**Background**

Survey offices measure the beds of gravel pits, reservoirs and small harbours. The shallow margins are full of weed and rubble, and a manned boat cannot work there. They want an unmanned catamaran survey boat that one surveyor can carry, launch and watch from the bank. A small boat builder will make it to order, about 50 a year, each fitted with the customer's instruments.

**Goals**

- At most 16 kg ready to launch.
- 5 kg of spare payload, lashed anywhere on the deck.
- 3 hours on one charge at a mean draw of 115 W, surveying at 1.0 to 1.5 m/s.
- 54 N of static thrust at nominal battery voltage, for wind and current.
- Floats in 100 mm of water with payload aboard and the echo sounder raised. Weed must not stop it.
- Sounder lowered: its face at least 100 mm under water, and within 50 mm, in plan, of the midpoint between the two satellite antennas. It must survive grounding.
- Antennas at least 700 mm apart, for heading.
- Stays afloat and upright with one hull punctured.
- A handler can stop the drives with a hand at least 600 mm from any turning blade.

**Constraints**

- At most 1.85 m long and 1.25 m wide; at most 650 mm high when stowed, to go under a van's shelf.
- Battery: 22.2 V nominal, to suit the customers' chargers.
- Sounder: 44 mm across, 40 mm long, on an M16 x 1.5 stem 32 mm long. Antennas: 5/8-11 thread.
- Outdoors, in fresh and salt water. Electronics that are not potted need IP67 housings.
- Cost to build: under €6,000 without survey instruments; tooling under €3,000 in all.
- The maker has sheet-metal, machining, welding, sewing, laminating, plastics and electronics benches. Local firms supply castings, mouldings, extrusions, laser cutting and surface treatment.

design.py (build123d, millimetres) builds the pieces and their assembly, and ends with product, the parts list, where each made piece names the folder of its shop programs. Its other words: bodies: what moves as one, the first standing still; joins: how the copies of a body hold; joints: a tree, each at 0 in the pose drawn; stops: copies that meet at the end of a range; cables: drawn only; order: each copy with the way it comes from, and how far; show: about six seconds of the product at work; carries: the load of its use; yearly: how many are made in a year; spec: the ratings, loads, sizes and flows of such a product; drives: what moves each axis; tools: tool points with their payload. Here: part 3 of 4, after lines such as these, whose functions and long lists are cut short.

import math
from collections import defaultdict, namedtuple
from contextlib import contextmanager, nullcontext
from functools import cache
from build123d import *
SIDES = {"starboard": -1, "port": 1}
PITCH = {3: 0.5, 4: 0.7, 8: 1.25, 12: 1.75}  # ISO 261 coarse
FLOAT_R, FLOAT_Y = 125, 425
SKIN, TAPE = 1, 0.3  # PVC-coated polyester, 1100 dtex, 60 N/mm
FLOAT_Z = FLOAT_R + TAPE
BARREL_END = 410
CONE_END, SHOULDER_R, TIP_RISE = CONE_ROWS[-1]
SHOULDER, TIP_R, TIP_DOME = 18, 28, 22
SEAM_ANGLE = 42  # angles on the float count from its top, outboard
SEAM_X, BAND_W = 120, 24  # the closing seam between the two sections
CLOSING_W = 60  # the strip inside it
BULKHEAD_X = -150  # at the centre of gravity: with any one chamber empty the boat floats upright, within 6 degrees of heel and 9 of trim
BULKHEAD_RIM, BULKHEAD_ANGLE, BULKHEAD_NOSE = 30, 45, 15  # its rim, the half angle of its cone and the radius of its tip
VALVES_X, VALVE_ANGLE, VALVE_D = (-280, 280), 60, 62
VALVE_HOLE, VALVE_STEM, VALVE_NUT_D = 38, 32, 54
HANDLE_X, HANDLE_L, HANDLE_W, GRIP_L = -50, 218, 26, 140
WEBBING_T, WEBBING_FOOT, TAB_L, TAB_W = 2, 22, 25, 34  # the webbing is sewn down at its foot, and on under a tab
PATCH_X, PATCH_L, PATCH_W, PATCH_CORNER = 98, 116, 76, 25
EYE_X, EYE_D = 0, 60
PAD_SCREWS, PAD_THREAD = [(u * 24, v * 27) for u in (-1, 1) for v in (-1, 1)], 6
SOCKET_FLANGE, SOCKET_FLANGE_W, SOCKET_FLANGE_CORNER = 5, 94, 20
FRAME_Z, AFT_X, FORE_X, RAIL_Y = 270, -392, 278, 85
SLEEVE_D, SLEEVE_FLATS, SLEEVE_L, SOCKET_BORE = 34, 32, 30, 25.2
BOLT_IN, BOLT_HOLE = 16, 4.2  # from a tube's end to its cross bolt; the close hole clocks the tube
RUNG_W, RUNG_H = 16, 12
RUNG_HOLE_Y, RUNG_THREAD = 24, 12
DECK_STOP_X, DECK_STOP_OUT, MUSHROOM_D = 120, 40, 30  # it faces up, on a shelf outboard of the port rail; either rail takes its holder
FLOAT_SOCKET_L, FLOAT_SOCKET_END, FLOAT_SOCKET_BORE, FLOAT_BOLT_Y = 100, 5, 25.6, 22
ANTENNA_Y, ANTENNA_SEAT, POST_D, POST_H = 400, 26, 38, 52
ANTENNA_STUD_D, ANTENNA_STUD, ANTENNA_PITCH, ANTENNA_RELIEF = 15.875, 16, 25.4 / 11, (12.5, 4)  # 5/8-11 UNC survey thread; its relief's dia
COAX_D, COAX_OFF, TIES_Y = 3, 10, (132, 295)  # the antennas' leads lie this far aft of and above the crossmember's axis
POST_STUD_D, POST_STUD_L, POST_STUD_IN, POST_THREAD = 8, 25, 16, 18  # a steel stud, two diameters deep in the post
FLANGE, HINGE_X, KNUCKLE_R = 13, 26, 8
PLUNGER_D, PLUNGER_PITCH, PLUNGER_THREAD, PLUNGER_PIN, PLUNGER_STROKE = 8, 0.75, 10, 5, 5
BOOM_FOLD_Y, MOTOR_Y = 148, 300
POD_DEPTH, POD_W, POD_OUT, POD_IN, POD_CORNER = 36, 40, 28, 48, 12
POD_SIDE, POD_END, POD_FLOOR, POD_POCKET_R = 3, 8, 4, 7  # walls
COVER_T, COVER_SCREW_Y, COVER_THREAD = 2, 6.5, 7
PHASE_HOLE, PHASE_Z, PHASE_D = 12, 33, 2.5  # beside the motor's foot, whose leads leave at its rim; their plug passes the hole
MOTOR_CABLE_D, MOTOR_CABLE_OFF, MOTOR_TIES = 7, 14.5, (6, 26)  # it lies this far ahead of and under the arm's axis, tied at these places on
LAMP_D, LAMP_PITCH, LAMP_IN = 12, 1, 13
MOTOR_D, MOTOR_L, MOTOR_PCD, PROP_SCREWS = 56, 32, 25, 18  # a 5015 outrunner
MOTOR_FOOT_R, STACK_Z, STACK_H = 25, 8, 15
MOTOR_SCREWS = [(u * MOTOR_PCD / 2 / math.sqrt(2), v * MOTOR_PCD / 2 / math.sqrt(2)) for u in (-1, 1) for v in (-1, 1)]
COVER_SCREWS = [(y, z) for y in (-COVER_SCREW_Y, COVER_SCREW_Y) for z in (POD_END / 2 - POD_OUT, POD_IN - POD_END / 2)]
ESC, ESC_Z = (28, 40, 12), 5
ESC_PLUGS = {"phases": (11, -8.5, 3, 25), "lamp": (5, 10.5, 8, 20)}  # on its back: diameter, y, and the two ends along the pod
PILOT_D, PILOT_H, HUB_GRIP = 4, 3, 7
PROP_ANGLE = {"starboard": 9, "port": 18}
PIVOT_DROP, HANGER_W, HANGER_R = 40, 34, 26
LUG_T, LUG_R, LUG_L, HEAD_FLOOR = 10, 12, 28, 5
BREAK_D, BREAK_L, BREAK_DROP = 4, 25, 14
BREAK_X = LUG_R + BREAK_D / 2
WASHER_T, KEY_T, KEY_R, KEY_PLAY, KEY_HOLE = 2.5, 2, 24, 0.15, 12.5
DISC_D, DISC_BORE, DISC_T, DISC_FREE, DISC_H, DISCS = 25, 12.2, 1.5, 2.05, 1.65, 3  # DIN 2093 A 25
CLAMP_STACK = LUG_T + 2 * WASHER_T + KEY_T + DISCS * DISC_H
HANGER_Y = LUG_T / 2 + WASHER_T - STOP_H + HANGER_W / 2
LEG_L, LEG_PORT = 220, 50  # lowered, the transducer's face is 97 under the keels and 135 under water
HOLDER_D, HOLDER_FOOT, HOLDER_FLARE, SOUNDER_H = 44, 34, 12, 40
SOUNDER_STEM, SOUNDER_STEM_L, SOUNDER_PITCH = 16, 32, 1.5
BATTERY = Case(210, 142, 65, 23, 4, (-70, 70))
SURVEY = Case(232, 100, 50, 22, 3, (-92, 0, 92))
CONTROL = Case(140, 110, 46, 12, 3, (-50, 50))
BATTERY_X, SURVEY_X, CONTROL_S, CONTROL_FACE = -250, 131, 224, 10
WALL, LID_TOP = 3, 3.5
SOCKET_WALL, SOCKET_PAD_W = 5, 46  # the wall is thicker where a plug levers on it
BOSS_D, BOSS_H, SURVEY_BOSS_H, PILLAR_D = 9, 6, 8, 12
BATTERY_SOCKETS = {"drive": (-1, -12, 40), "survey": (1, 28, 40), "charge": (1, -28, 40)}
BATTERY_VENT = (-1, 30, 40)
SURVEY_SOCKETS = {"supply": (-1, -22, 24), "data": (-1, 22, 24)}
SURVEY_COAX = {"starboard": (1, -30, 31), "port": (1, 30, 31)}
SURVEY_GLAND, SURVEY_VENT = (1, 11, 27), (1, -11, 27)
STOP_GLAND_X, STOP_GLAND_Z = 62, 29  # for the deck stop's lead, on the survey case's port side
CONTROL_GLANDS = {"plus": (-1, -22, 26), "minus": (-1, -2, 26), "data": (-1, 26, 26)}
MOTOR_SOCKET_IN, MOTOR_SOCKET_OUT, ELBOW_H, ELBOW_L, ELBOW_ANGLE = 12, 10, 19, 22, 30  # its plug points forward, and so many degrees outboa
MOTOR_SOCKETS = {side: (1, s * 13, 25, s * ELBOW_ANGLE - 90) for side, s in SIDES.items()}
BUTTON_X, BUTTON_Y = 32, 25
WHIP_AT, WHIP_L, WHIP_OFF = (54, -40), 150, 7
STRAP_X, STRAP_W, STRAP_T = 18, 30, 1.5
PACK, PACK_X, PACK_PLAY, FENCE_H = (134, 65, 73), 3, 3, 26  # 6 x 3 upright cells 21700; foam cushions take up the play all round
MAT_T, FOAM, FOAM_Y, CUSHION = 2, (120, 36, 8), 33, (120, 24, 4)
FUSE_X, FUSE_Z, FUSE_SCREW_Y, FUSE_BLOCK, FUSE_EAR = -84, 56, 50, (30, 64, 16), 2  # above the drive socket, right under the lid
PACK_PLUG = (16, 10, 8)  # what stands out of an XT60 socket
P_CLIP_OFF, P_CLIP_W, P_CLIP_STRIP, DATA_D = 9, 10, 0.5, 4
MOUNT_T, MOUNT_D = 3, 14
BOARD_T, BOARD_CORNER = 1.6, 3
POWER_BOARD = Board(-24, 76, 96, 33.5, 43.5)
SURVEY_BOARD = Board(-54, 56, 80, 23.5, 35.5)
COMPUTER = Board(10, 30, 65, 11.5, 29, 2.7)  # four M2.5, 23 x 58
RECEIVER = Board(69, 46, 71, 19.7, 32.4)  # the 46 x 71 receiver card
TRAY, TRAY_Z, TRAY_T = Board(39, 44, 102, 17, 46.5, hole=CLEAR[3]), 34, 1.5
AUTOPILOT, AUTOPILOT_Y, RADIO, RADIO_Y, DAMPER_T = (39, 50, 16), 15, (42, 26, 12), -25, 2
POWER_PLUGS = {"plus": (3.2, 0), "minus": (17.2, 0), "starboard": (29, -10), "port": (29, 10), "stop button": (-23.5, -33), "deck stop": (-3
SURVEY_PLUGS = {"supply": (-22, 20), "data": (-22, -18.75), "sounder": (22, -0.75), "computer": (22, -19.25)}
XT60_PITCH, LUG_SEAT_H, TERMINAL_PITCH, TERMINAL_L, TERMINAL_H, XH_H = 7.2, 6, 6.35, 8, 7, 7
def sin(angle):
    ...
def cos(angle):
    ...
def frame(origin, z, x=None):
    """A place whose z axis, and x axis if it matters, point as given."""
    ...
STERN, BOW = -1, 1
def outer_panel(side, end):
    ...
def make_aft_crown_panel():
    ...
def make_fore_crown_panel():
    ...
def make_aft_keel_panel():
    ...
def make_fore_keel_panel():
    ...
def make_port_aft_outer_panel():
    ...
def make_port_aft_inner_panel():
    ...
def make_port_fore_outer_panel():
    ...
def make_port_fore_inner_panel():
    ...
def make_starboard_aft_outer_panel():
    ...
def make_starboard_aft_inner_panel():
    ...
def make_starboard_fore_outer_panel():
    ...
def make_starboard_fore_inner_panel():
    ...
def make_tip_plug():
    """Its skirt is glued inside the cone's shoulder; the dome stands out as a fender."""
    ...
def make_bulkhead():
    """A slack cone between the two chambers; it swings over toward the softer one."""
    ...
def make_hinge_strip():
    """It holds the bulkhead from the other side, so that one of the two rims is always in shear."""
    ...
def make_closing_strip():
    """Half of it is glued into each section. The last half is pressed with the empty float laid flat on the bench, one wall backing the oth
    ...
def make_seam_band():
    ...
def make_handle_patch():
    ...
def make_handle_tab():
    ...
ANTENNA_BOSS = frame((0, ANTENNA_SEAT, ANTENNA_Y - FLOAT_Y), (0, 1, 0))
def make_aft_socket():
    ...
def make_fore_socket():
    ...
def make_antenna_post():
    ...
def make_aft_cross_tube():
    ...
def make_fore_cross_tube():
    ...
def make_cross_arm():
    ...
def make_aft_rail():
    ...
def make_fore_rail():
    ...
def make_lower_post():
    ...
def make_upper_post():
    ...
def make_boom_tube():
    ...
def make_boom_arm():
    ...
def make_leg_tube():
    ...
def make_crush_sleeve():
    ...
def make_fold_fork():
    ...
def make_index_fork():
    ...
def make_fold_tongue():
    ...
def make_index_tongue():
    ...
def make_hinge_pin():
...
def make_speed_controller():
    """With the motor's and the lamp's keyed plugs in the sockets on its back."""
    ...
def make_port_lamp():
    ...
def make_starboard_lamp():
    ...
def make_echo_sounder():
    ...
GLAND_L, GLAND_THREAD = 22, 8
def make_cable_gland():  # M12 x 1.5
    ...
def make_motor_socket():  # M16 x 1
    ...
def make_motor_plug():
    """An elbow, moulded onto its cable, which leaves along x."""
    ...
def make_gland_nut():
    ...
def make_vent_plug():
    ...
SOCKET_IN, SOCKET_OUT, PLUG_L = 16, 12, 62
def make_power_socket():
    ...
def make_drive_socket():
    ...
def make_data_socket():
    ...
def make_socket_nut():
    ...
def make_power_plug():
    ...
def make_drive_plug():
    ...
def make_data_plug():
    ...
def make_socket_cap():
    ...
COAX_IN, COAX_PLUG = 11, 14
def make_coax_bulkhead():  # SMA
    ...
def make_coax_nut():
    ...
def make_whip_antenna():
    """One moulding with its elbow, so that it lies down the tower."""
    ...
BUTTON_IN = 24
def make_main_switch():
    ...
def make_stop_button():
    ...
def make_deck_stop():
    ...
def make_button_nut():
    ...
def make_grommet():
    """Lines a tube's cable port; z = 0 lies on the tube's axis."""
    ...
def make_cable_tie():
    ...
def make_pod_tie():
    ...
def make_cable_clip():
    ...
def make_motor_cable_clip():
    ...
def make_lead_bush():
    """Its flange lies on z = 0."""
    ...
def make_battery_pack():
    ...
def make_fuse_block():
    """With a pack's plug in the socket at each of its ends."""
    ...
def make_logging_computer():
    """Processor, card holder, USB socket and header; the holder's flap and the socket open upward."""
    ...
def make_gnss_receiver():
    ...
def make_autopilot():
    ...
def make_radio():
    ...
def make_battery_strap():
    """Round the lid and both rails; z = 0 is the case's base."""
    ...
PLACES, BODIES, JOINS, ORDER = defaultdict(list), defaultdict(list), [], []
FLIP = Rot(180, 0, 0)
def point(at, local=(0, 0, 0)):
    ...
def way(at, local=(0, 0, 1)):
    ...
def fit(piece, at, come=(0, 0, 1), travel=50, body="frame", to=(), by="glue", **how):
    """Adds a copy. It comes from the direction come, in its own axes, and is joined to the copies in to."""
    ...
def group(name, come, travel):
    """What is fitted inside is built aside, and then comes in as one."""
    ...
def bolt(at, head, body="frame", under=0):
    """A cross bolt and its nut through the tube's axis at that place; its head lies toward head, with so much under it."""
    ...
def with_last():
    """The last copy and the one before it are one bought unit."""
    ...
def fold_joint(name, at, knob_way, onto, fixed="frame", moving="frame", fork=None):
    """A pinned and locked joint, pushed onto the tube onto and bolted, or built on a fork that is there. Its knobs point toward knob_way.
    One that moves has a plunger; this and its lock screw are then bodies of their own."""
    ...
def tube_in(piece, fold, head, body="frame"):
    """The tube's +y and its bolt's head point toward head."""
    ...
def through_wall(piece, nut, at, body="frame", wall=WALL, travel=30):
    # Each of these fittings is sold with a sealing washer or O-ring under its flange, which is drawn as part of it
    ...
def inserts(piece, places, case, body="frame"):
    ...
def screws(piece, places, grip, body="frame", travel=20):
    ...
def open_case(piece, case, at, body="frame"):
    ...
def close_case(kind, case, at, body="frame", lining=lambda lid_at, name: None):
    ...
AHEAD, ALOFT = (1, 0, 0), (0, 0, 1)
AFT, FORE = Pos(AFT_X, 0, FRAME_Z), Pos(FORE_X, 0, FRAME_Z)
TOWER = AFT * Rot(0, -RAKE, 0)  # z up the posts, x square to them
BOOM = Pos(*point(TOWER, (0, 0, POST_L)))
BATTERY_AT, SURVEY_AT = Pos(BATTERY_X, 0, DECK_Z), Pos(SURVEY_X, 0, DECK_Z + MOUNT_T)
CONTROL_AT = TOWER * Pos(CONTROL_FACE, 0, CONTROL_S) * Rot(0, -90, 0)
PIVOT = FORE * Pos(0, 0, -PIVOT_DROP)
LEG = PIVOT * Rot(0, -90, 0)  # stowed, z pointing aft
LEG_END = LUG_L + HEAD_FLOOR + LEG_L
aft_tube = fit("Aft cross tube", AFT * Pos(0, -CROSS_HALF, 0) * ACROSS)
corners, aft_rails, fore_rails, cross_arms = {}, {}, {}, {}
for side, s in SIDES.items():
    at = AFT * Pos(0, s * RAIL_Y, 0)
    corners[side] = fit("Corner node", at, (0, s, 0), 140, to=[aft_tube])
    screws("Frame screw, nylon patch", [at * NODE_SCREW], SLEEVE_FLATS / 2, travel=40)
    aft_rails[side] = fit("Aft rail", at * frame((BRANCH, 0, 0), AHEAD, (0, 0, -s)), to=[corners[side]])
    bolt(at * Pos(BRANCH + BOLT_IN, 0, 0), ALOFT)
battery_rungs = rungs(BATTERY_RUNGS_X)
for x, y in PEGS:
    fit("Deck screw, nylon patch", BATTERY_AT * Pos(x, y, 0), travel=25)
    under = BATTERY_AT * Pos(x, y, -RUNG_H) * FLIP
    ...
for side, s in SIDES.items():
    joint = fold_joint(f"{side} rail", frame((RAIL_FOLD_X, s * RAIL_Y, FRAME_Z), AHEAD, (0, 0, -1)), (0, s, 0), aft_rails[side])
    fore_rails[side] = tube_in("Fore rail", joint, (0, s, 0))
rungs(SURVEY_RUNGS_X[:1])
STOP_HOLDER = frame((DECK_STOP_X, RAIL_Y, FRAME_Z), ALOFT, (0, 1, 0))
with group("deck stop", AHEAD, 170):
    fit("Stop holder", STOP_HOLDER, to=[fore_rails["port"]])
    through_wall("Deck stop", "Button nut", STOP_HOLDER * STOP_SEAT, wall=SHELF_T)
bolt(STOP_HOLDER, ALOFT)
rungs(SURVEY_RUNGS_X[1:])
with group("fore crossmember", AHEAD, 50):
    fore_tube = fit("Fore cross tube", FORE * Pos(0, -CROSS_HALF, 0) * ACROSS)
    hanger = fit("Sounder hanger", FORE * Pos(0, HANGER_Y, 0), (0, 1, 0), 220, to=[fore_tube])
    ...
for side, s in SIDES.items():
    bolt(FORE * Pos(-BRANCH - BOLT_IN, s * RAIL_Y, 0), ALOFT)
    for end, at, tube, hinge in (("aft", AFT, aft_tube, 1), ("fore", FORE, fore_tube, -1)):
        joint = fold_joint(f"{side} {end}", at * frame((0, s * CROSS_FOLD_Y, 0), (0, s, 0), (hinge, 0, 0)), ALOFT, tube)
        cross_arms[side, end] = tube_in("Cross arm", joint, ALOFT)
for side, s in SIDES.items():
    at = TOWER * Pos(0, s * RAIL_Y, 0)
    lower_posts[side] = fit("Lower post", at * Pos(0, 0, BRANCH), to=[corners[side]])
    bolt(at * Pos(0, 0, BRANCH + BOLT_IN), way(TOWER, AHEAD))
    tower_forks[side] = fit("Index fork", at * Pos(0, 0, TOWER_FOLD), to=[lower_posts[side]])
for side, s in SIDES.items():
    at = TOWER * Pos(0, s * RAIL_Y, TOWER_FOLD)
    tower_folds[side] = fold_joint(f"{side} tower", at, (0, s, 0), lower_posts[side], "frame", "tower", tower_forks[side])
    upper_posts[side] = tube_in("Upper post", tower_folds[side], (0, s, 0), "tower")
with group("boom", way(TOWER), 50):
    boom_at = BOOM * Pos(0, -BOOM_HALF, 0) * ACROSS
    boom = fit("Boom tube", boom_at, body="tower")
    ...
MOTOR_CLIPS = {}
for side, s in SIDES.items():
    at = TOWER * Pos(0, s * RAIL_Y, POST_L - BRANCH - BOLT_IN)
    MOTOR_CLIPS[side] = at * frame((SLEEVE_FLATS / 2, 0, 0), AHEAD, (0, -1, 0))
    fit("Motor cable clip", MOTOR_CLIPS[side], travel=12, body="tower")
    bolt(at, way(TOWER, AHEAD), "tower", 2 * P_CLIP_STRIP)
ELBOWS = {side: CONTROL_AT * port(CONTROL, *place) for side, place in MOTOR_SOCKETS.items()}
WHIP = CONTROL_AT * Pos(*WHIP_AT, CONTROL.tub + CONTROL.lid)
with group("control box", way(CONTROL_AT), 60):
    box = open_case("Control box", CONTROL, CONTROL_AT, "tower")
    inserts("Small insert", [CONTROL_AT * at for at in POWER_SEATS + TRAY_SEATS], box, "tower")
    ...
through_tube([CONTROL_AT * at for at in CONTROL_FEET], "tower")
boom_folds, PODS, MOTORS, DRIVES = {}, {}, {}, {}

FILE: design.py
for side, s in SIDES.items():
    arm, rotor = f"{side} arm", f"{side} rotor"
    boom_folds[side] = fold_joint(f"{side} boom", BOOM * frame((0, s * BOOM_FOLD_Y, 0), (0, s, 0), AHEAD), ALOFT, boom, "tower", arm)
    tube = tube_in("Boom arm", boom_folds[side], ALOFT, arm)
    pod = PODS[side] = BOOM * frame((0, s * MOTOR_Y, 0), (0, -s, 0), AHEAD)
    motor = MOTORS[side] = pod * frame((-POD_DEPTH / 2, 0, 0), (-1, 0, 0), (0, 0, 1))
    spin = frame(point(motor), (-1, 0, 0), (0, -cos(PROP_ANGLE[side]), sin(PROP_ANGLE[side])))
    cover = pod * frame((POD_DEPTH / 2, 0, 0), AHEAD, (0, 1, 0))
    with group(f"{side} pod", (0, s, 0), 50):
        housing = fit(f"{side.capitalize()} motor pod", pod, body=arm, to=[tube])
        fit("Lead bush", pod * frame((POD_FLOOR - POD_DEPTH / 2, 0, PHASE_Z), AHEAD), travel=40, body=arm, to=[housing])
        DRIVES[side] = [fit("Motor stator", motor, travel=30, body=arm), fit("Motor rotor", spin, body=rotor)]
        with_last()
        screws("Pod screw, nylon patch", [motor * FLIP * Pos(x, y, 0) for x, y in MOTOR_SCREWS], POD_FLOOR, arm, 45)
        fit(f"{side.capitalize()} lamp", pod * Pos(0, 0, -POD_OUT) * FLIP, travel=20, body=arm)
        with group(f"{side} cover", AHEAD, 30):
            lid_name = fit("Pod cover", cover if s > 0 else cover * Pos(0, 0, COVER_T) * Rot(0, 180, 0), body=arm)  # its drain lies low
            fit("Speed controller", cover * Pos(0, ESC_Z, 0) * FLIP, travel=20, body=arm, to=[lid_name])  # thermal adhesive: the cover is its heat sink
        screws("Pod screw, nylon patch", [cover * Pos(x, y, 0) for x, y in COVER_SCREWS], COVER_T, arm)
    bolt(pod * Pos(0, 0, POD_IN + BOLT_IN), ALOFT, arm)
    for z in MOTOR_TIES:
        fit("Pod tie", frame(point(pod, (0, 0, POD_IN + z)), (0, 1, 0), (1, 0, -1)), body=arm, to=[housing], by="tie", in_place="tied")
    fit("Motor plug", ELBOWS[side], body="tower", path=[way(TOWER, (0, 0, MOTOR_SOCKET_OUT - 2.5)), way(TOWER, (-50, 0, 0))])
    fit(f"{side.capitalize()} propeller", spin * Pos(0, 0, MOTOR_L), travel=30, body=rotor)
    screws("Cap screw, nylon patch", [spin * Pos(k * PROP_SCREWS / 2, 0, MOTOR_L) for k in (-1, 1)], HUB_GRIP, rotor, 30)

# The survey case, on four spacers.
for at in SURVEY_FEET:
    fit("Case mount", SURVEY_AT * at, (0, 0, -1), 20)
with group("survey case", ALOFT, 60):
    case = open_case("Survey case", SURVEY, SURVEY_AT)
    inserts("Small insert", [SURVEY_AT * at for at in SURVEY_SEATS], case)
    inserts("Computer insert", [SURVEY_AT * at for at in COMPUTER_SEATS], case)
    inserts("Mount insert", [SURVEY_AT * at for at in SURVEY_FEET], case)
    for piece, place in zip(("Power socket", "Data socket"), SURVEY_SOCKETS.values()):
        through_wall(piece, "Socket nut", SURVEY_AT * port(SURVEY, *place), wall=SOCKET_WALL, travel=24)
    for place in SURVEY_COAX.values():
        through_wall("Coax bulkhead", "Coax nut", SURVEY_AT * port(SURVEY, *place), travel=20)
    for at in (port(SURVEY, *SURVEY_GLAND), STOP_GLAND):
        through_wall("Cable gland", "Gland nut", SURVEY_AT * at, travel=20)
    through_wall("Vent plug", "Gland nut", SURVEY_AT * port(SURVEY, *SURVEY_VENT), travel=20)
    MODULES = {piece: SURVEY_AT * Pos(board.x, 0, SURVEY.floor + SURVEY_BOSS_H) for piece, board in (("Survey board", SURVEY_BOARD), ("Logging computer", COMPUTER), ("GNSS receiver", RECEIVER))}
    for piece, at in MODULES.items():
        fit(piece, at)
    screws("Board screw, nylon patch", [SURVEY_AT * at for at in SURVEY_SEATS], BOARD_T)
    screws("Computer screw, nylon patch", [SURVEY_AT * at for at in COMPUTER_SEATS], BOARD_T)
    close_case("Survey", SURVEY, SURVEY_AT)
screws("Deck screw, nylon patch", [SURVEY_AT * at for at in SURVEY_FEET], MOUNT_T + RUNG_H, travel=25)

# The sounder leg, stowed under the survey case.
HOLDER = LEG * Pos(0, 0, LEG_END) * FLIP
washer_at = PIVOT * frame((0, LUG_T / 2 + WASHER_T, 0), (0, -1, 0), AHEAD)
fit("Friction washer", washer_at, travel=30)
with group("sounder leg", (0, -1, 0), 30):
    head = fit("Leg head", LEG, body="sounder leg")
    leg_at = LEG * Pos(0, 0, LUG_L + HEAD_FLOOR)
    leg = fit("Leg tube", leg_at, body="sounder leg", to=[head])
    bolt(leg_at * Pos(0, 0, BOLT_IN), (0, -1, 0), "sounder leg")
    fit("Grommet", leg_at * frame((0, 0, LEG_PORT), (0, 1, 0), ALOFT), travel=10, body="sounder leg", to=[leg], by="snap")
    fit("Sounder holder", HOLDER, (0, 0, -1), body="sounder leg")
    bolt(HOLDER * Pos(0, 0, BOLT_IN), (0, -1, 0), "sounder leg")
    sounder = fit("Echo sounder", HOLDER * Pos(0, 0, -HOLDER_FOOT), (0, 0, -1), 40, "sounder leg")
fit("Friction washer", washer_at * Pos(0, 0, WASHER_T + LUG_T), travel=20)
key_at = washer_at * Pos(0, 0, 2 * WASHER_T + LUG_T)
fit("Keyed washer", key_at, travel=20)
for k in range(DISCS):
    fit("Disc spring", key_at * (Pos(0, 0, KEY_T + (k + 1) * DISC_H) * FLIP if k % 2 else Pos(0, 0, KEY_T + k * DISC_H)), (0, 0, (-1) ** k), 15)
CLAMP = washer_at * Pos(0, 0, CLAMP_STACK)
clamp = fit("Clamp screw", CLAMP, travel=45, body="sounder clamp")
break_screw = fit("Break screw", PIVOT * frame((BREAK_X, HANGER_Y + HANGER_W / 2, -BREAK_DROP), (0, 1, 0)), travel=40)

def float_section(side, name, end, axis):
    """Its four laps are welded with hot air, over a horn that passes through it while both ends are open. Tip plug and valve nut then go in by the wide end."""
    mouth, reach = (-end, 0, 0), abs(end * (BARREL_END + CONE_END + SHOULDER + TIP_DOME) - SEAM_X)
    turned, valves = axis * Rot(0, 180, 0), axis * Rot(-SIDES[side] * VALVE_ANGLE, 0, 0)
    outer = fit(f"{side.capitalize()} {name} outer panel", axis)
    inner = fit(f"{side.capitalize()} {name} inner panel", axis, (0, -SIDES[side], 0), 100)
    crown, keel = (fit(f"{name.capitalize()} {kind} panel", at, to=[outer, inner], by="weld") for kind, at in (("crown", axis), ("keel", turned)))
    panels = [outer, inner, crown, keel]
    fit("Tip plug", (axis if end == BOW else turned) * Pos(BARREL_END + CONE_END, 0, TIP_RISE) * Rot(0, 90, 0), (0, 0, -1), reach, to=panels)
    for x in outer_panel(side, end).valves:
        fit("Air valve", valves * Pos(x, 0, FLOAT_R), travel=40, to=[outer])
        fit("Valve nut", valves * Pos(x, 0, FLOAT_R + VALVE_NUT_Z) * FLIP, path=[way(valves, (0, 0, -FLOAT_R / 2)), way(axis, Vector(mouth) * (abs(x - SEAM_X) + VALVE_D))])
    return panels


# The floats: each is closed at its seam, tried, fitted out, and pushed onto its two arms.
ANTENNAS = {}
for side, s in SIDES.items():
    axis = Pos(0, s * FLOAT_Y, FLOAT_Z)
    seam = axis * Rot(-s * SEAM_ANGLE, 0, 0)
    with group(f"{side} float", (0, s, 0), 130):
        aft = outer, _, top, _ = float_section(side, "aft", STERN, axis)
        bulkhead = fit("Bulkhead", axis * Pos(BULKHEAD_X, 0, 0), AHEAD, SEAM_X - BULKHEAD_X + 2 * BULKHEAD_RIM, to=aft)
        fit("Hinge strip", axis * Pos(BULKHEAD_X, 0, 0), AHEAD, SEAM_X - BULKHEAD_X, to=[*aft, bulkhead])
        closing = fit("Closing strip", axis * Pos(SEAM_X, 0, 0), AHEAD, CLOSING_W, to=aft)
        with group(f"{side} bow", AHEAD, CLOSING_W):
            fore = _, _, fore_top, _ = float_section(side, "fore", BOW, axis)
        JOINS.extend([cloth, closing, "glue"] for cloth in fore)
        fit("Seam band", axis * Pos(SEAM_X, 0, 0), to=aft + fore, in_place="wound")
        with group(f"{side} handle", way(seam), 20):
            handle = fit("Handle", seam * Pos(HANDLE_X, 0, FLOAT_R + SKIN))
            for k in (-1, 1):  # patch, webbing and tab are glued, and then box-stitched through
                under = fit("Handle patch", seam * Pos(HANDLE_X + k * PATCH_X, 0, 0), (0, 0, -1), 20, to=[handle])
                fit("Handle tab", seam * Pos(HANDLE_X + k * (HANDLE_L + TAB_L) / 2, 0, 0), travel=20, to=[handle])
                JOINS.extend([under, cloth, "glue"] for cloth in (outer, top))
        fit("Lashing eye", axis * Pos(EYE_X, 0, FLOAT_R), travel=20, to=[top])
        for end, x, crown in (("Aft", AFT_X, top), ("Fore", FORE_X, fore_top)):
            fit(f"{end} pad", axis * Pos(x, 0, 0), to=[crown])
            socket_at = frame((x, s * FLOAT_Y, FRAME_Z), (0, s, 0), (-s, 0, 0))
            socket = fit(f"{end} socket", socket_at, (0, 1, 0), 30)
            screws("Pad screw, nylon patch", [axis * Pos(x + u, v, PLINTH_Z) for u, v in PAD_SCREWS], SOCKET_FLANGE)
        inserts("Post insert", [socket_at * ANTENNA_BOSS], socket)
    for cross in (AFT, FORE):
        bolt(cross * Pos(0, s * (FLOAT_Y + FLOAT_BOLT_Y), 0), AHEAD)
    post = frame(point(socket_at * ANTENNA_BOSS), ALOFT, (0, -s, 0))
    fit("Post stud", post * Pos(0, 0, POST_STUD_IN), travel=15)
    fit("Antenna post", post, travel=20)
    ANTENNAS[side] = post * Pos(0, 0, POST_H)
    fit("GNSS antenna", ANTENNAS[side], travel=25)
    for y, tube in zip(TIES_Y, (fore_tube, cross_arms[side, "fore"])):
        fit("Cable tie", FORE * frame((0, s * y, 0), (0, 1, 0), (-1, 0, 1)), to=[tube], by="tie", in_place="tied")

# The battery case goes on last, under its strap.
PACKS = [BATTERY_AT * Pos(PACK_X, s * PACK[1] / 2, BATTERY.floor + MAT_T) for s in (-1, 1)]
FUSES = BATTERY_AT * Pos(FUSE_X, 0, FUSE_Z)


def foam_lining(lid_at, name):
    for s in (-1, 1):
        fit("Battery foam", lid_at * Pos(PACK_X, s * FOAM_Y, BATTERY.lid - LID_TOP) * FLIP, travel=30, to=[name])


with group("battery case", ALOFT, 100):
    battery_case = open_case("Battery case", BATTERY, BATTERY_AT)
    inserts("Small insert", [BATTERY_AT * at for at in FUSE_SEATS], battery_case)
    for name, place in BATTERY_SOCKETS.items():
        through_wall("Drive socket" if name == "drive" else "Power socket", "Socket nut", BATTERY_AT * port(BATTERY, *place), wall=SOCKET_WALL, travel=24)
    through_wall("Vent plug", "Gland nut", BATTERY_AT * port(BATTERY, *BATTERY_VENT), travel=20)
    fit("Battery mat", BATTERY_AT * Pos(PACK_X, 0, BATTERY.floor), travel=70, to=[battery_case])
    for u, v in ((-1, 0), (1, 0), (0, -1), (0, 1)):
        wall = (PACK_X + u * (PACK[0] / 2 + PACK_PLAY), v * (PACK[1] + PACK_PLAY), BATTERY.floor + MAT_T + CUSHION[1] / 2)
        fit("Pack cushion", BATTERY_AT * frame(wall, (-u, -v, 0), (v, -u, 0)), (0, 1, 0), 70, to=[battery_case])
    fit("Fuse block", FUSES, travel=30)
    screws("Board screw, nylon patch", [BATTERY_AT * at for at in FUSE_SEATS], FUSE_EAR)
    for at in PACKS:
        fit("Battery pack", at, travel=70)
    close_case("Battery", BATTERY, BATTERY_AT, lining=foam_lining)
fit("Battery strap", BATTERY_AT * Pos(STRAP_X, 0, 0), to=["Battery lid-1", *aft_rails.values()], by="tie", in_place="tied")
OUTLETS = {**{k: BATTERY_AT * port(BATTERY, *v) for k, v in BATTERY_SOCKETS.items()}, **{k: SURVEY_AT * port(SURVEY, *v) for k, v in SURVEY_SOCKETS.items()}}
for piece, outlet in (("Drive plug", "drive"), ("Power plug", "survey"), ("Power plug", "supply"), ("Data plug", "data"), ("Socket cap", "charge")):
    fit(piece, OUTLETS[outlet], travel=14)


# ================================================================ cables
WORLD = Location()
BEND = 3.2  # bend radius, in diameters
CABLES = []
Corner = namedtuple("Corner", "body at bend")


def on(body, at, *corners, bend=0):
    """Corners of a cable's way, in the axes of at; bend is their radius where the cable sweeps."""
    return [Corner(body, Vector(point(at, corner)), bend) for corner in corners]

def cable(d, corners, colour="black"):
    """Straight runs from corner to corner, each corner rounded."""
    runs = [(b.at - a.at).normalized() for a, b in zip(corners, corners[1:])]
    stations = [(corners[0].body, corners[0].at, runs[0])]
    for (body, at, bend), before, after in zip(corners[1:], runs, runs[1:]):
        back = max(bend, BEND * d) * math.tan(math.radians(before.get_angle(after)) / 2)
        stations += [(body, at - before * back, before), (body, at + after * back, after)] if back > 0.5 else [(body, at, after)]
    stations.append((corners[-1].body, corners[-1].at, runs[-1]))
    CABLES.append({"d": d, "finish": f"{colour} rubber", "through": [[body, [round(v, 2) for v in at], [round(v, 4) for v in heading]] for body, at, heading in stations]})


def behind(case, place, depth):
    """The point on a port's axis at that depth inside its wall's outer face; outside, the depth is negative."""
    return tuple(point(port(case, *place), (0, 0, -depth)))


def header(board, plugs, name, seat, rise=0):
    """The mouth of a board's XH header, or a point above it, in its case's axes."""
    x, y = plugs[name]
    return (board.x + x, y, seat + BOARD_T + XH_H + rise)


PACK_LEAD_Z, OVER_PACKS = FUSE_Z + FUSE_BLOCK[2] / 2, BATTERY.floor + MAT_T + PACK[2] + 3
for s in (-1, 1):
    for colour, pole, y in (("red", 1, 55), ("black", -1, 60)):
        x = FUSE_X + pole * XT60_PITCH / 2
        cable(4, on("frame", BATTERY_AT, (PACK_X - PACK[0] / 2, s * y, PACK_LEAD_Z), (x, s * y, PACK_LEAD_Z), (x, s * (FUSE_BLOCK[1] / 2 + PACK_PLUG[1]), PACK_LEAD_Z)), colour)
    x, y, z = behind(BATTERY, BATTERY_SOCKETS["drive"], SOCKET_IN)
    cable(4.5, on("frame", BATTERY_AT, (x, y + 3 * s, z), (x + 15, y + 3 * s, z), (x + 15, y + 3 * s, FUSE_Z)), "red" if s > 0 else "black")
for name in ("survey", "charge"):
    x, y, z = behind(BATTERY, BATTERY_SOCKETS[name], SOCKET_IN)
    cable(3, on("frame", BATTERY_AT, (FUSE_X, y / 4, FUSE_Z + FUSE_BLOCK[2]), (FUSE_X, y / 4, OVER_PACKS), (x - 10, y / 4, OVER_PACKS), (x - 14, y, z), (x, y, z)))

# From the deck to the tower, with slack for its fold.
POWER_Z, GLAND_OUT = CONTROL.floor + BOSS_H, -GLAND_L - 22
for name, s in (("plus", -1), ("minus", 1)):
    gland = CONTROL_GLANDS[name]
    pole = (POWER_BOARD.x + POWER_PLUGS[name][0], POWER_PLUGS[name][1])
    cable(4.5, on("frame", OUTLETS["drive"], (-2.5 * s, 0, PLUG_L), (-2.5 * s, 0, PLUG_L + 8), (-12 * s, -6, PLUG_L + 66), (-12 * s, 32, PLUG_L + 66), bend=17)
          + on("tower", CONTROL_AT, behind(CONTROL, gland, GLAND_OUT - 8), behind(CONTROL, gland, 13), (-40, 9 * s, 42), (*pole, 42), (*pole, POWER_Z + BOARD_T + LUG_SEAT_H)))
AUTOPILOT_LOW, AUTOPILOT_HIGH = (TRAY.x + s * AUTOPILOT[0] / 2 for s in (-1, 1))
CLIPPED = (RUNG_HOLE_Y + P_CLIP_OFF, FRAME_Z - RUNG_H / 2 - P_CLIP_STRIP - DATA_D / 2)
data_y = CONTROL_GLANDS["data"][1]
cable(DATA_D, on("frame", OUTLETS["data"], (0, 0, PLUG_L), (0, 0, PLUG_L + 18))
      + on("frame", WORLD, (-78, *CLIPPED), (AFT_X + 25, *CLIPPED), (AFT_X + 25, 44, 300), (AFT_X - 85, 44, 300), (AFT_X - 85, 34, 333))
      + on("tower", CONTROL_AT, behind(CONTROL, CONTROL_GLANDS["data"], GLAND_OUT - 8), behind(CONTROL, CONTROL_GLANDS["data"], 15), (-25, data_y, 45), (AUTOPILOT_LOW, data_y, 45)))

# Control box.
for name, s in (("stop button", -1), ("main switch", 1)):
    x, y, z = header(POWER_BOARD, POWER_PLUGS, name, POWER_Z)
    cable(2, on("tower", CONTROL_AT, (BUTTON_X, s * BUTTON_Y, BUTTON_IN), (BUTTON_X, s * BUTTON_Y, TRAY_Z - 3), (14, s * BUTTON_Y, TRAY_Z - 3), (4, s * 21, 37), (-28, s * 21, 37), (x, y, 37), (x, y, z)), "red")
x, y, z = header(POWER_BOARD, POWER_PLUGS, "deck stop", POWER_Z)
cable(2, on("tower", CONTROL_AT, behind(CONTROL, CONTROL_GLANDS["data"], GLAND_THREAD), behind(CONTROL, CONTROL_GLANDS["data"], 15), (x, 12, 42), (x, y, 42), (x, y, z)), "red")
x, y, z = header(POWER_BOARD, POWER_PLUGS, "autopilot", POWER_Z)
cable(3, on("tower", CONTROL_AT, (x, y, z), (x, y, 49), (-5, y, 49), (8, 4, 49), (AUTOPILOT_LOW, 4, 49)), "grey")
cable(1.6, on("tower", CONTROL_AT, (AUTOPILOT_HIGH, 0, 42), (AUTOPILOT_HIGH + 7, 0, 42), (AUTOPILOT_HIGH + 7, RADIO_Y, 42), (TRAY.x + RADIO[0] / 2, RADIO_Y, 42)), "grey")
cable(1.6, on("tower", WHIP, (0, 0, -GLAND_THREAD)) + on("tower", CONTROL_AT, (*WHIP_AT, 42), (42, -47, 42), (32, -47, 42), (32, RADIO_Y - RADIO[1] / 2, 42)))

# Each motor's cable runs outside the boom, and crosses the fold's axis under the hinge pin: a fold only bends it, clear of the joint's faces
UNDER_PIN, ESC_BACK = -25, POD_DEPTH / 2 - ESC[2]
for side, s in SIDES.items():
    arm, pod = f"{side} arm", PODS[side]
    x, y, z = behind(CONTROL, MOTOR_SOCKETS[side], MOTOR_SOCKET_IN)
    mouth = POWER_BOARD.x + POWER_PLUGS[side][0] + TERMINAL_L
    for pole in (-1, 1):
        contact = (POWER_PLUGS[side][1] + pole * TERMINAL_PITCH / 2, POWER_Z + BOARD_T + TERMINAL_H)
        cable(3.2, on("tower", CONTROL_AT, (mouth, *contact), (x - 20, *contact), (x - 6, y + 2.5 * pole, z - 2), (x, y + 2.5 * pole, z - 2)), "red" if pole == s else "black")
    throttle_y = max(y, AUTOPILOT_Y - AUTOPILOT[1] / 2 + 4)
    cable(1.6, on("tower", CONTROL_AT, (AUTOPILOT_LOW, throttle_y, 45), (AUTOPILOT_LOW - 5.2, throttle_y, 45), (AUTOPILOT_LOW - 5.2, y, z + 3), (x, y, z + 3)))
    cable(MOTOR_CABLE_D, on("tower", ELBOWS[side], (ELBOW_L, 0, ELBOW_H), (ELBOW_L + 26, 0, ELBOW_H))
          + on("tower", MOTOR_CLIPS[side], *((s * along, -P_CLIP_OFF, MOTOR_CABLE_D / 2 + P_CLIP_STRIP) for along in (24, -12)))
          + on("tower", BOOM, (HINGE_X, s * (BOOM_FOLD_Y - 24), UNDER_PIN)) + on(arm, BOOM, (HINGE_X, s * (BOOM_FOLD_Y + 24), UNDER_PIN))
          + on(arm, pod, *((MOTOR_CABLE_OFF, -s * MOTOR_CABLE_OFF, POD_IN + along) for along in (SLEEVE_L + 8, -POD_END - 3)), (13, -s * 10, ESC_Z + ESC[1] / 2)))
    d, y, mouth, _ = ESC_PLUGS["phases"]
    for k, colour in ((-2.6, "red"), (0, "yellow"), (2.6, "black")):  # with a loop, so that the cover lifts off far enough to pull the plug
        outside, floor = -POD_DEPTH / 2 - 4.5, POD_FLOOR - POD_DEPTH / 2 + 8
        cable(PHASE_D, on(arm, pod, (outside, k, MOTOR_FOOT_R), (outside, k, PHASE_Z + 0.5), (floor, k, PHASE_Z + 0.5), (floor, k, 21), (floor - 1, 13 + k, 6), (floor - 1, 13 + k, -10 - k))
              + on(arm, pod, (ESC_BACK - d / 2, y - k, -10 - k), (ESC_BACK - d / 2, y - k, mouth)), colour)
    d, y, _, mouth = ESC_PLUGS["lamp"]
    cable(1.6, on(arm, pod, *((ESC_BACK - d / 2, *at) for at in ((0, LAMP_IN - POD_OUT), (0, PHASE_Z), (y, PHASE_Z), (y, mouth)))), "red")

# Survey case: the looped jumper from the battery, and the leads of deck stop, antennas and sounder.
cable(5, on("frame", OUTLETS["survey"], (0, 0, PLUG_L), (0, 0, PLUG_L + 14), bend=50) + on("frame", WORLD, (2, 52, 328), (2, 42, 382), bend=27) + on("frame", WORLD, (-84, -8, 382), bend=42)
      + on("frame", OUTLETS["supply"], (0, 0, PLUG_L + 44), (0, 0, PLUG_L), bend=30))
SURVEY_Z = SURVEY.floor + SURVEY_BOSS_H
for name, rise in (("supply", 28), ("data", 20)):
    socket = SURVEY_SOCKETS[name]
    x, y, z = behind(SURVEY, socket, SOCKET_IN + rise / 2 - 1)
    top = header(SURVEY_BOARD, SURVEY_PLUGS, name, SURVEY_Z, rise)
    cable(2.5, on("frame", SURVEY_AT, behind(SURVEY, socket, SOCKET_IN), (x, y, z), (x, y / 2, top[2]), top, header(SURVEY_BOARD, SURVEY_PLUGS, name, SURVEY_Z)), "red" if name == "supply" else "grey")
x, y, z = behind(SURVEY, SURVEY_SOCKETS["data"], SOCKET_IN)
UNDER_STOP = -BUTTON_IN - 13
cable(3.5, on("frame", STOP_HOLDER * STOP_SEAT, (0, 0, -BUTTON_IN), (0, 0, UNDER_STOP), (DECK_STOP_X - SURVEY_X - STOP_GLAND_X, 10, UNDER_STOP))
      + on("frame", SURVEY_AT * STOP_GLAND, (0, 0, GLAND_L + 20), (0, 0, -24)) + on("frame", SURVEY_AT, (20, y + 4, 38), (x + 30, y + 4, 38), (x + 10, y + 4, z), (x, y + 4, z)))
x, y, z = header(SURVEY_BOARD, SURVEY_PLUGS, "computer", SURVEY_Z)
PINS_X, PINS_Z, RECEIVER_PINS_X = COMPUTER.x - COMPUTER.hole_x, SURVEY_Z + BOARD_T + 8, RECEIVER.x - 19.5
cable(2.5, on("frame", SURVEY_AT, (x, y, z), (x, y, 34), (PINS_X, y, 34), (PINS_X, y, PINS_Z)), "grey")
cable(2.5, on("frame", SURVEY_AT, (PINS_X, -6, PINS_Z), (PINS_X, -6, 34), (RECEIVER_PINS_X, -6, 34), (RECEIVER_PINS_X, -6, PINS_Z - 2)), "grey")
for side, s in SIDES.items():
    jack, post = SURVEY_COAX[side], (RECEIVER.x + 18, 20 * s)
    cable(2, on("frame", SURVEY_AT, behind(SURVEY, jack, COAX_IN), behind(SURVEY, jack, COAX_IN + 7), (*post, jack[2]), (*post, PINS_Z)))
    cable(COAX_D, on("frame", SURVEY_AT, behind(SURVEY, jack, -COAX_PLUG), behind(SURVEY, jack, -COAX_PLUG - 14))
          + on("frame", FORE, (-14, s * 55, 62), (-14, s * 92, 62), bend=25)
          + on("frame", FORE, *((-COAX_OFF, s * y, COAX_OFF + lift) for y, lift in ((113, 0), (141, 0), (155, 9), (245, 9), (259, 0), (335, 0))), bend=25)
          + on("frame", ANTENNAS[side], (COAX_OUT[0] + 28, 0, COAX_OUT[2]), COAX_OUT, bend=25))
x, y, z = header(SURVEY_BOARD, SURVEY_PLUGS, "sounder", SURVEY_Z)
LEG_OUT = LUG_L + HEAD_FLOOR + LEG_PORT
cable(3.5, on("frame", SURVEY_AT, (x, y, z), (x, y, 44), (60, SURVEY_GLAND[1], 44), behind(SURVEY, SURVEY_GLAND, 22), behind(SURVEY, SURVEY_GLAND, -GLAND_L - 36))
      + on("frame", PIVOT, (30, 36, -12), bend=50) + on("sounder leg", LEG, (-22, 38, LEG_OUT - 42), bend=60)
      + on("sounder leg", LEG, (0, 36, LEG_OUT), (0, 0, LEG_OUT), (5.5, 0, LEG_END - 2 * BOLT_IN), (5.5, 0, LEG_END + HOLDER_FOOT - SOUNDER_STEM_L)))

if __name__ == "__main__":
    assembly = Compound(children=[
        *[at * make_aft_cross_tube() for at in PLACES["Aft cross tube"]],  # Aft cross tube
        *[at * make_corner_node() for at in PLACES["Corner node"]],  # Corner node
        *[at * make_frame_screw() for at in PLACES["Frame screw, nylon patch"]],  # Frame screw, nylon patch
        *[at * make_aft_rail() for at in PLACES["Aft rail"]],  # Aft rail
        *[at * make_cross_bolt() for at in PLACES["Cross bolt"]],  # Cross bolt
        *[at * make_lock_nut() for at in PLACES["Lock nut"]],  # Lock nut
        *[at * make_rung() for at in PLACES["Rung"]],  # Rung
        *[at * make_crush_sleeve() for at in PLACES["Crush sleeve"]],  # Crush sleeve
        *[at * make_deck_screw() for at in PLACES["Deck screw, nylon patch"]],  # Deck screw, nylon patch
        *[at * make_cable_clip() for at in PLACES["Cable clip"]],  # Cable clip
        *[at * make_fold_fork() for at in PLACES["Fold fork"]],  # Fold fork
        *[at * make_fold_tongue() for at in PLACES["Fold tongue"]],  # Fold tongue
        *[at * make_hinge_pin() for at in PLACES["Hinge pin"]],  # Hinge pin
        *[at * make_e_clip() for at in PLACES["E-clip"]],  # E-clip
        *[at * make_lock_screw() for at in PLACES["Lock screw"]],  # Lock screw
        *[at * make_wave_washer() for at in PLACES["Wave washer"]],  # Wave washer
        *[at * make_keeper_pin() for at in PLACES["Keeper pin"]],  # Keeper pin
        *[at * make_index_fork() for at in PLACES["Index fork"]],  # Index fork
        *[at * make_index_tongue() for at in PLACES["Index tongue"]],  # Index tongue
        *[at * make_plunger_body() for at in PLACES["Plunger body"]],  # Plunger body
        *[at * make_plunger_pin() for at in PLACES["Plunger pin"]],  # Plunger pin
        *[at * make_stop_holder() for at in PLACES["Stop holder"]],  # Stop holder
        *[at * make_fore_rail() for at in PLACES["Fore rail"]],  # Fore rail
        *[at * make_fore_cross_tube() for at in PLACES["Fore cross tube"]],  # Fore cross tube
        *[at * make_sounder_hanger() for at in PLACES["Sounder hanger"]],  # Sounder hanger
        *[at * make_tee() for at in PLACES["Tee"]],  # Tee
        *[at * make_cross_arm() for at in PLACES["Cross arm"]],  # Cross arm
        *[at * make_lower_post() for at in PLACES["Lower post"]],  # Lower post
        *[at * make_control_box() for at in PLACES["Control box"]],  # Control box
        *[at * make_small_insert() for at in PLACES["Small insert"]],  # Small insert
        *[at * make_mount_insert() for at in PLACES["Mount insert"]],  # Mount insert
        *[at * make_cable_gland() for at in PLACES["Cable gland"]],  # Cable gland
        *[at * make_gland_nut() for at in PLACES["Gland nut"]],  # Gland nut
        *[at * make_motor_socket() for at in PLACES["Motor socket"]],  # Motor socket
        *[at * make_motor_plug() for at in PLACES["Motor plug"]],  # Motor plug
        *[at * make_motor_cable_clip() for at in PLACES["Motor cable clip"]],  # Motor cable clip
        *[at * make_pod_tie() for at in PLACES["Pod tie"]],  # Pod tie
        *[at * make_vent_plug() for at in PLACES["Vent plug"]],  # Vent plug
        *[at * make_stop_button() for at in PLACES["Stop button"]],  # Stop button
        *[at * make_button_nut() for at in PLACES["Button nut"]],  # Button nut
        *[at * make_main_switch() for at in PLACES["Main switch"]],  # Main switch
        *[at * make_power_board() for at in PLACES["Power board"]],  # Power board
        *[at * make_board_screw() for at in PLACES["Board screw, nylon patch"]],  # Board screw, nylon patch
        *[at * make_autopilot_tray() for at in PLACES["Autopilot tray"]],  # Autopilot tray
        *[at * make_autopilot_damper() for at in PLACES["Autopilot damper"]],  # Autopilot damper
        *[at * make_autopilot() for at in PLACES["Autopilot"]],  # Autopilot
        *[at * make_radio() for at in PLACES["Radio"]],  # Radio
        *[at * make_control_gasket() for at in PLACES["Control gasket"]],  # Control gasket
        *[at * make_control_lid() for at in PLACES["Control lid"]],  # Control lid
        *[at * make_whip_antenna() for at in PLACES["Whip antenna"]],  # Whip antenna
        *[at * make_coax_nut() for at in PLACES["Coax nut"]],  # Coax nut
        *[at * make_cap_screw() for at in PLACES["Cap screw, nylon patch"]],  # Cap screw, nylon patch
        *[at * make_upper_post() for at in PLACES["Upper post"]],  # Upper post
        *[at * make_boom_tube() for at in PLACES["Boom tube"]],  # Boom tube
        *[at * make_grommet() for at in PLACES["Grommet"]],  # Grommet
        *[at * make_boom_arm() for at in PLACES["Boom arm"]],  # Boom arm
        *[at * make_starboard_motor_pod() for at in PLACES["Starboard motor pod"]],  # Starboard motor pod
        *[at * make_port_motor_pod() for at in PLACES["Port motor pod"]],  # Port motor pod
        *[at * make_lead_bush() for at in PLACES["Lead bush"]],  # Lead bush
        *[at * make_motor_stator() for at in PLACES["Motor stator"]],  # Motor stator
        *[at * make_motor_rotor() for at in PLACES["Motor rotor"]],  # Motor rotor
        *[at * make_pod_screw() for at in PLACES["Pod screw, nylon patch"]],  # Pod screw, nylon patch
        *[at * make_starboard_lamp() for at in PLACES["Starboard lamp"]],  # Starboard lamp
        *[at * make_pod_cover() for at in PLACES["Pod cover"]],  # Pod cover
        *[at * make_speed_controller() for at in PLACES["Speed controller"]],  # Speed controller
        *[at * make_starboard_propeller() for at in PLACES["Starboard propeller"]],  # Starboard propeller
        *[at * make_port_lamp() for at in PLACES["Port lamp"]],  # Port lamp
        *[at * make_port_propeller() for at in PLACES["Port propeller"]],  # Port propeller
        *[at * make_friction_washer() for at in PLACES["Friction washer"]],  # Friction washer
        *[at * make_leg_head() for at in PLACES["Leg head"]],  # Leg head
        *[at * make_leg_tube() for at in PLACES["Leg tube"]],  # Leg tube
        *[at * make_sounder_holder() for at in PLACES["Sounder holder"]],  # Sounder holder
        *[at * make_echo_sounder() for at in PLACES["Echo sounder"]],  # Echo sounder
        *[at * make_keyed_washer() for at in PLACES["Keyed washer"]],  # Keyed washer
        *[at * make_disc_spring() for at in PLACES["Disc spring"]],  # Disc spring
        *[at * make_clamp_screw() for at in PLACES["Clamp screw"]],  # Clamp screw
        *[at * make_break_screw() for at in PLACES["Break screw"]],  # Break screw
        *[at * make_case_mount() for at in PLACES["Case mount"]],  # Case mount
        *[at * make_survey_case() for at in PLACES["Survey case"]],  # Survey case
        *[at * make_power_socket() for at in PLACES["Power socket"]],  # Power socket
        *[at * make_socket_nut() for at in PLACES["Socket nut"]],  # Socket nut
        *[at * make_data_socket() for at in PLACES["Data socket"]],  # Data socket
        *[at * make_coax_bulkhead() for at in PLACES["Coax bulkhead"]],  # Coax bulkhead
        *[at * make_survey_board() for at in PLACES["Survey board"]],  # Survey board
        *[at * make_logging_computer() for at in PLACES["Logging computer"]],  # Logging computer
        *[at * make_computer_insert() for at in PLACES["Computer insert"]],  # Computer insert
        *[at * make_computer_screw() for at in PLACES["Computer screw, nylon patch"]],  # Computer screw, nylon patch
        *[at * make_gnss_receiver() for at in PLACES["GNSS receiver"]],  # GNSS receiver
        *[at * make_deck_stop() for at in PLACES["Deck stop"]],  # Deck stop
        *[at * make_survey_gasket() for at in PLACES["Survey gasket"]],  # Survey gasket
        *[at * make_survey_lid() for at in PLACES["Survey lid"]],  # Survey lid
        *[at * make_bulkhead() for at in PLACES["Bulkhead"]],  # Bulkhead
        *[at * make_air_valve() for at in PLACES["Air valve"]],  # Air valve
        *[at * make_valve_nut() for at in PLACES["Valve nut"]],  # Valve nut
        *[at * make_hinge_strip() for at in PLACES["Hinge strip"]],  # Hinge strip
        *[at * make_aft_crown_panel() for at in PLACES["Aft crown panel"]],  # Aft crown panel
        *[at * make_aft_keel_panel() for at in PLACES["Aft keel panel"]],  # Aft keel panel
        *[at * make_fore_crown_panel() for at in PLACES["Fore crown panel"]],  # Fore crown panel
        *[at * make_fore_keel_panel() for at in PLACES["Fore keel panel"]],  # Fore keel panel
        *[at * make_port_aft_outer_panel() for at in PLACES["Port aft outer panel"]],  # Port aft outer panel
        *[at * make_port_aft_inner_panel() for at in PLACES["Port aft inner panel"]],  # Port aft inner panel
        *[at * make_port_fore_outer_panel() for at in PLACES["Port fore outer panel"]],  # Port fore outer panel
        *[at * make_port_fore_inner_panel() for at in PLACES["Port fore inner panel"]],  # Port fore inner panel
        *[at * make_starboard_aft_outer_panel() for at in PLACES["Starboard aft outer panel"]],  # Starboard aft outer panel
        *[at * make_starboard_aft_inner_panel() for at in PLACES["Starboard aft inner panel"]],  # Starboard aft inner panel
        *[at * make_starboard_fore_outer_panel() for at in PLACES["Starboard fore outer panel"]],  # Starboard fore outer panel
        *[at * make_starboard_fore_inner_panel() for at in PLACES["Starboard fore inner panel"]],  # Starboard fore inner panel
        *[at * make_closing_strip() for at in PLACES["Closing strip"]],  # Closing strip
        *[at * make_tip_plug() for at in PLACES["Tip plug"]],  # Tip plug
        *[at * make_seam_band() for at in PLACES["Seam band"]],  # Seam band
        *[at * make_handle_tab() for at in PLACES["Handle tab"]],  # Handle tab
        *[at * make_handle_patch() for at in PLACES["Handle patch"]],  # Handle patch
        *[at * make_handle() for at in PLACES["Handle"]],  # Handle
        *[at * make_lashing_eye() for at in PLACES["Lashing eye"]],  # Lashing eye
        *[at * make_aft_pad() for at in PLACES["Aft pad"]],  # Aft pad
        *[at * make_fore_pad() for at in PLACES["Fore pad"]],  # Fore pad
        *[at * make_aft_socket() for at in PLACES["Aft socket"]],  # Aft socket
        *[at * make_fore_socket() for at in PLACES["Fore socket"]],  # Fore socket
        *[at * make_pad_screw() for at in PLACES["Pad screw, nylon patch"]],  # Pad screw, nylon patch
        *[at * make_post_insert() for at in PLACES["Post insert"]],  # Post insert
        *[at * make_post_stud() for at in PLACES["Post stud"]],  # Post stud
        *[at * make_antenna_post() for at in PLACES["Antenna post"]],  # Antenna post
        *[at * make_gnss_antenna() for at in PLACES["GNSS antenna"]],  # GNSS antenna
        *[at * make_cable_tie() for at in PLACES["Cable tie"]],  # Cable tie
        *[at * make_battery_case() for at in PLACES["Battery case"]],  # Battery case
        *[at * make_drive_socket() for at in PLACES["Drive socket"]],  # Drive socket
        *[at * make_fuse_block() for at in PLACES["Fuse block"]],  # Fuse block
        *[at * make_battery_mat() for at in PLACES["Battery mat"]],  # Battery mat
        *[at * make_battery_pack() for at in PLACES["Battery pack"]],  # Battery pack
        *[at * make_battery_gasket() for at in PLACES["Battery gasket"]],  # Battery gasket
        *[at * make_battery_lid() for at in PLACES["Battery lid"]],  # Battery lid
        *[at * make_battery_foam() for at in PLACES["Battery foam"]],  # Battery foam
        *[at * make_pack_cushion() for at in PLACES["Pack cushion"]],  # Pack cushion
        *[at * make_battery_strap() for at in PLACES["Battery strap"]],  # Battery strap
        *[at * make_power_plug() for at in PLACES["Power plug"]],  # Power plug
        *[at * make_drive_plug() for at in PLACES["Drive plug"]],  # Drive plug
        *[at * make_data_plug() for at in PLACES["Data plug"]],  # Data plug
        *[at * make_socket_cap() for at in PLACES["Socket cap"]],  # Socket cap
    ])

ORANGE, BLACK, ANODISED = "#e8562a plastic", "#1e1f22 plastic", "#202125 anodised"
CLOTH = "fabric"  # the floats' cloth is airtight PVC-coated polyester, which is cut with a knife and never by laser
ALLOY, STAINLESS = "aluminium 6061-T6", "stainless steel 316"


def made(material, finish, *names):
    return {name: {"folder": name.lower().replace(" ", "_"), "material": material, "finish": finish} for name in names}


def thread(male, d, pitch, start, end):
    return {"male": male, "d": d, "pitch": pitch, "from": list(start), "to": list(end)}


def axial(male, d, pitch, start, end):
    return thread(male, d, pitch, (0, 0, start), (0, 0, end))


def unit(name, material, finish, grams, *threads):
    return {"bought": name, "material": material, "finish": finish, "grams": grams, **({"threads": list(threads)} if threads else {})}


def standard(name, finish=STAINLESS):
    return {"bought": name, "material": finish, "finish": finish}


MOTOR = "brushless outrunner motor 5015, 240 KV, 22.2 V, 450 W, sensorless, sealed stainless bearings, keyed plug"
PLUNGER = "stainless spring-loaded index plunger M8 x 0.75 with rest position, 5 mm pin, 5 mm stroke, 4 to 12 N"
SOCKET_THREADS = (axial(True, 21, 1, 0, -11), axial(True, 21, 1, 3, SOCKET_OUT))
RING_THREAD = axial(False, 21, 1, 4, SOCKET_OUT)
PIECES = {
    **made(CLOTH, ORANGE, *(piece for piece in PLACES if piece.endswith(" panel")), "Bulkhead", "Hinge strip", "Closing strip", "Seam band", "Handle patch", "Handle tab"),
    **made("PVC", BLACK, "Tip plug"),
    **made("ASA", BLACK, "Aft socket", "Fore socket", "Stop holder", "Battery case", "Battery lid", "Survey case", "Survey lid", "Control box", "Control lid"),
    **made(ALLOY, ANODISED, "Aft cross tube", "Fore cross tube", "Cross arm", "Aft rail", "Fore rail", "Lower post", "Upper post", "Boom tube", "Boom arm", "Leg tube",
           "Fold fork", "Fold tongue", "Index fork", "Index tongue", "Tee", "Corner node", "Rung", "Port motor pod", "Starboard motor pod", "Sounder hanger", "Leg head"),
    **made(ALLOY, "aluminium", "Crush sleeve"),
    **made("aluminium 5052-H32", ANODISED, "Pod cover", "Autopilot tray"),
    **made(STAINLESS, "stainless steel", "Hinge pin", "Keyed washer"),
    **made(STAINLESS, "blackened steel", "Lock screw", "Clamp screw"),
    **made("acetal (POM)", BLACK, "Antenna post", "Sounder holder", "Case mount"),
    **made("rubber EPDM", "black rubber", "Battery mat"),
    **made("foam", "black rubber", "Battery gasket", "Survey gasket", "Control gasket"),  # closed-cell EPDM foam
    **made("foam", "dark grey plastic", "Battery foam", "Pack cushion", "Autopilot damper"),  # soft open-cell polyurethane foam
    **made("FR4", "green plastic", "Power board", "Survey board"),
    "Cross bolt": standard("ISO7380 M4x40"),
    "Frame screw, nylon patch": standard("ISO7380 M4x35"),
    "Deck screw, nylon patch": standard("ISO7380 M4x20"),
    "Pad screw, nylon patch": standard("ISO7380 M4x10"),
    "Pod screw, nylon patch": standard("ISO7380 M3x8"),
    "Board screw, nylon patch": standard("ISO7380 M3x6"),
    "Computer screw, nylon patch": standard("ISO7380 M2.5x6"),
    "Cap screw, nylon patch": standard("ISO4762 M3x12"),
    "Lock nut": standard("ISO10511 M4"),
    "Post stud": standard("ISO4026 M8x25"),
    "E-clip": standard("DIN6799 6"),
    "Wave washer": standard("DIN137 M10"),
    "Keeper pin": unit("slotted spring pin ISO 8752 2.5 x 20", "stainless spring steel 301", "stainless steel", 0.5),
    "Plunger body": unit(PLUNGER, STAINLESS, "stainless steel", 5, axial(True, PLUNGER_D, PLUNGER_PITCH, 0, -PLUNGER_THREAD)),
    "Plunger pin": unit(PLUNGER, STAINLESS, BLACK, 6),
    "Disc spring": unit("disc spring DIN 2093 A 25, 25 x 12.2 x 1.5, free height 2.05", "stainless spring steel 301", "stainless steel", 4.4),
    "Friction washer": {"bought": "NYLON M12"},
    "Break screw": unit("nylon cheese-head screw ISO 1207 M4 x 25", "PA6", "#efece2 plastic", 0.5, axial(True, BREAK_D, PITCH[BREAK_D], 0, -BREAK_L)),
    "Computer insert": {"bought": "INSERT M2.5x4"},
    "Small insert": {"bought": "INSERT M3x5"},
    "Mount insert": {"bought": "INSERT M4x6"},
    "Post insert": {"bought": "INSERT M8x8"},
    "Cable gland": {"bought": "GLAND M12", "material": "PA6", "finish": BLACK},
    "Motor socket": unit("keyed circular panel socket M16 x 1, 2 poles of 30 A and 2 signal poles, IP67", "PA6", BLACK, 9, axial(True, 16, 1, 0, -GLAND_THREAD), axial(True, 16, 1, 2, MOTOR_SOCKET_OUT)),

    "Motor plug": unit("keyed circular elbow plug M16 x 1, 2 poles of 30 A and 2 signal poles, IP67", "PA6", BLACK, 14, axial(False, 16, 1, 3, MOTOR_SOCKET_OUT)),
    "Gland nut": unit("lock nut M12 x 1.5 for glands", "PA6", BLACK, 1, axial(False, 12, 1.5, 0, 4)),
    "Vent plug": unit("membrane vent M12 x 1.5, IP68", "PA6", BLACK, 2, axial(True, 12, 1.5, 0, -GLAND_THREAD)),
    "Grommet": unit("cable grommet for an 11 mm hole", "rubber EPDM", "black rubber", 1),
    "Lead bush": unit("split cable grommet for a 12 mm hole, one flange", "rubber EPDM", "black rubber", 0.2),
    "Cable clip": unit("P-clip for 4 mm cable, M4 hole", STAINLESS, "stainless steel", 1.5),
    "Motor cable clip": unit("P-clip for 7 mm cable, M4 hole", STAINLESS, "blackened steel", 2),
    "Pod tie": unit("cable tie 160 x 2.5, weatherproof", "PA6", BLACK, 0.5),
    "Cable tie": unit("cable tie 140 x 2.5, weatherproof", "PA6", BLACK, 0.4),
    "Air valve": unit("air valve for inflatable boats, with cap, 0.25 bar, and built-in relief at 0.3 bar", "PA6", BLACK, 38, axial(True, VALVE_HOLE, 2, -2, -VALVE_STEM)),
    "Valve nut": unit("back nut M38 x 2 for air valves", "PA6", BLACK, 12, axial(False, VALVE_HOLE, 2, 0, 12)),
    "Handle": unit("boat handle, polyester webbing with a ribbed PVC grip", CLOTH, "#33363c plastic", 55),
    "Lashing eye": unit("glue-on rope eye for inflatable boats", "PVC", "#3c3f46 plastic", 20),
    **{f"{end} pad": unit("glue-on mounting pad for inflatable boats, 150 x 100, with four M4 inserts", "PVC", "#3d4047 plastic", 95,
                          *(thread(False, 4, PITCH[4], (x, y, PLINTH_Z), (x, y, PLINTH_Z - PAD_THREAD)) for x, y in PAD_SCREWS)) for end in ("Aft", "Fore")},
    "Motor stator": unit(MOTOR, ALLOY, "copper", 140, *(thread(False, 3, 0.5, (x, y, 0), (x, y, 6)) for x, y in MOTOR_SCREWS)),
    "Motor rotor": unit(MOTOR, ALLOY, ANODISED, 85, *(thread(False, 3, 0.5, (s * PROP_SCREWS / 2, 0, MOTOR_L), (s * PROP_SCREWS / 2, 0, MOTOR_L - 6)) for s in (-1, 1))),
    "Port propeller": unit("carbon-filled air propeller 18 x 6.1 inch, right hand", "PA6-GF30", "#2b2d30 plastic", 62),
    "Starboard propeller": unit("carbon-filled air propeller 18 x 6.1 inch, left hand", "PA6-GF30", "#2b2d30 plastic", 62),
    "Speed controller": unit("potted brushless motor driver (ESC), 6S, 40 A, reversing, with governor, current limit and a short-proof 5 V output, IP68", ALLOY, ANODISED, 42),
    "Port lamp": unit("red LED side lamp 5 V 0.5 W, M12 x 1, IP67", "PC", "#d8202a plastic", 8, axial(True, LAMP_D, LAMP_PITCH, 0, -LAMP_IN)),
    "Starboard lamp": unit("green LED side lamp 5 V 0.5 W, M12 x 1, IP67", "PC", "#20d880 plastic", 8, axial(True, LAMP_D, LAMP_PITCH, 0, -LAMP_IN)),
    "Echo sounder": unit("single-beam echo sounder 200 kHz, RS-232, 24 V 2 W, M16 x 1.5 stem", "acetal (POM)", BLACK, 130, axial(True, SOUNDER_STEM, SOUNDER_PITCH, 0, SOUNDER_STEM_L)),
    "GNSS antenna": unit("multi-band GNSS helix antenna, 5/8-11 base", "ASA", BLACK, 40, axial(False, ANTENNA_STUD_D, ANTENNA_PITCH, 0, ANTENNA_STUD + 2)),
    "GNSS receiver": unit("two-antenna RTK GNSS receiver board, 5 V 1 W", "FR4", "green plastic", 25),
    "Logging computer": unit("data logger board 65 x 30 with three serial ports, microSD and Wi-Fi, 5 V 1 W, for -40 to 85 C", "FR4", "green plastic", 14),
    "Autopilot": unit("autopilot with inertial sensors and an RS-232 port, 5 V 2 W", "ABS", "dark grey plastic", 40),
    "Radio": unit("868 MHz radio for telemetry and hand control, 5 V 1 W", "ABS", "grey plastic", 20),
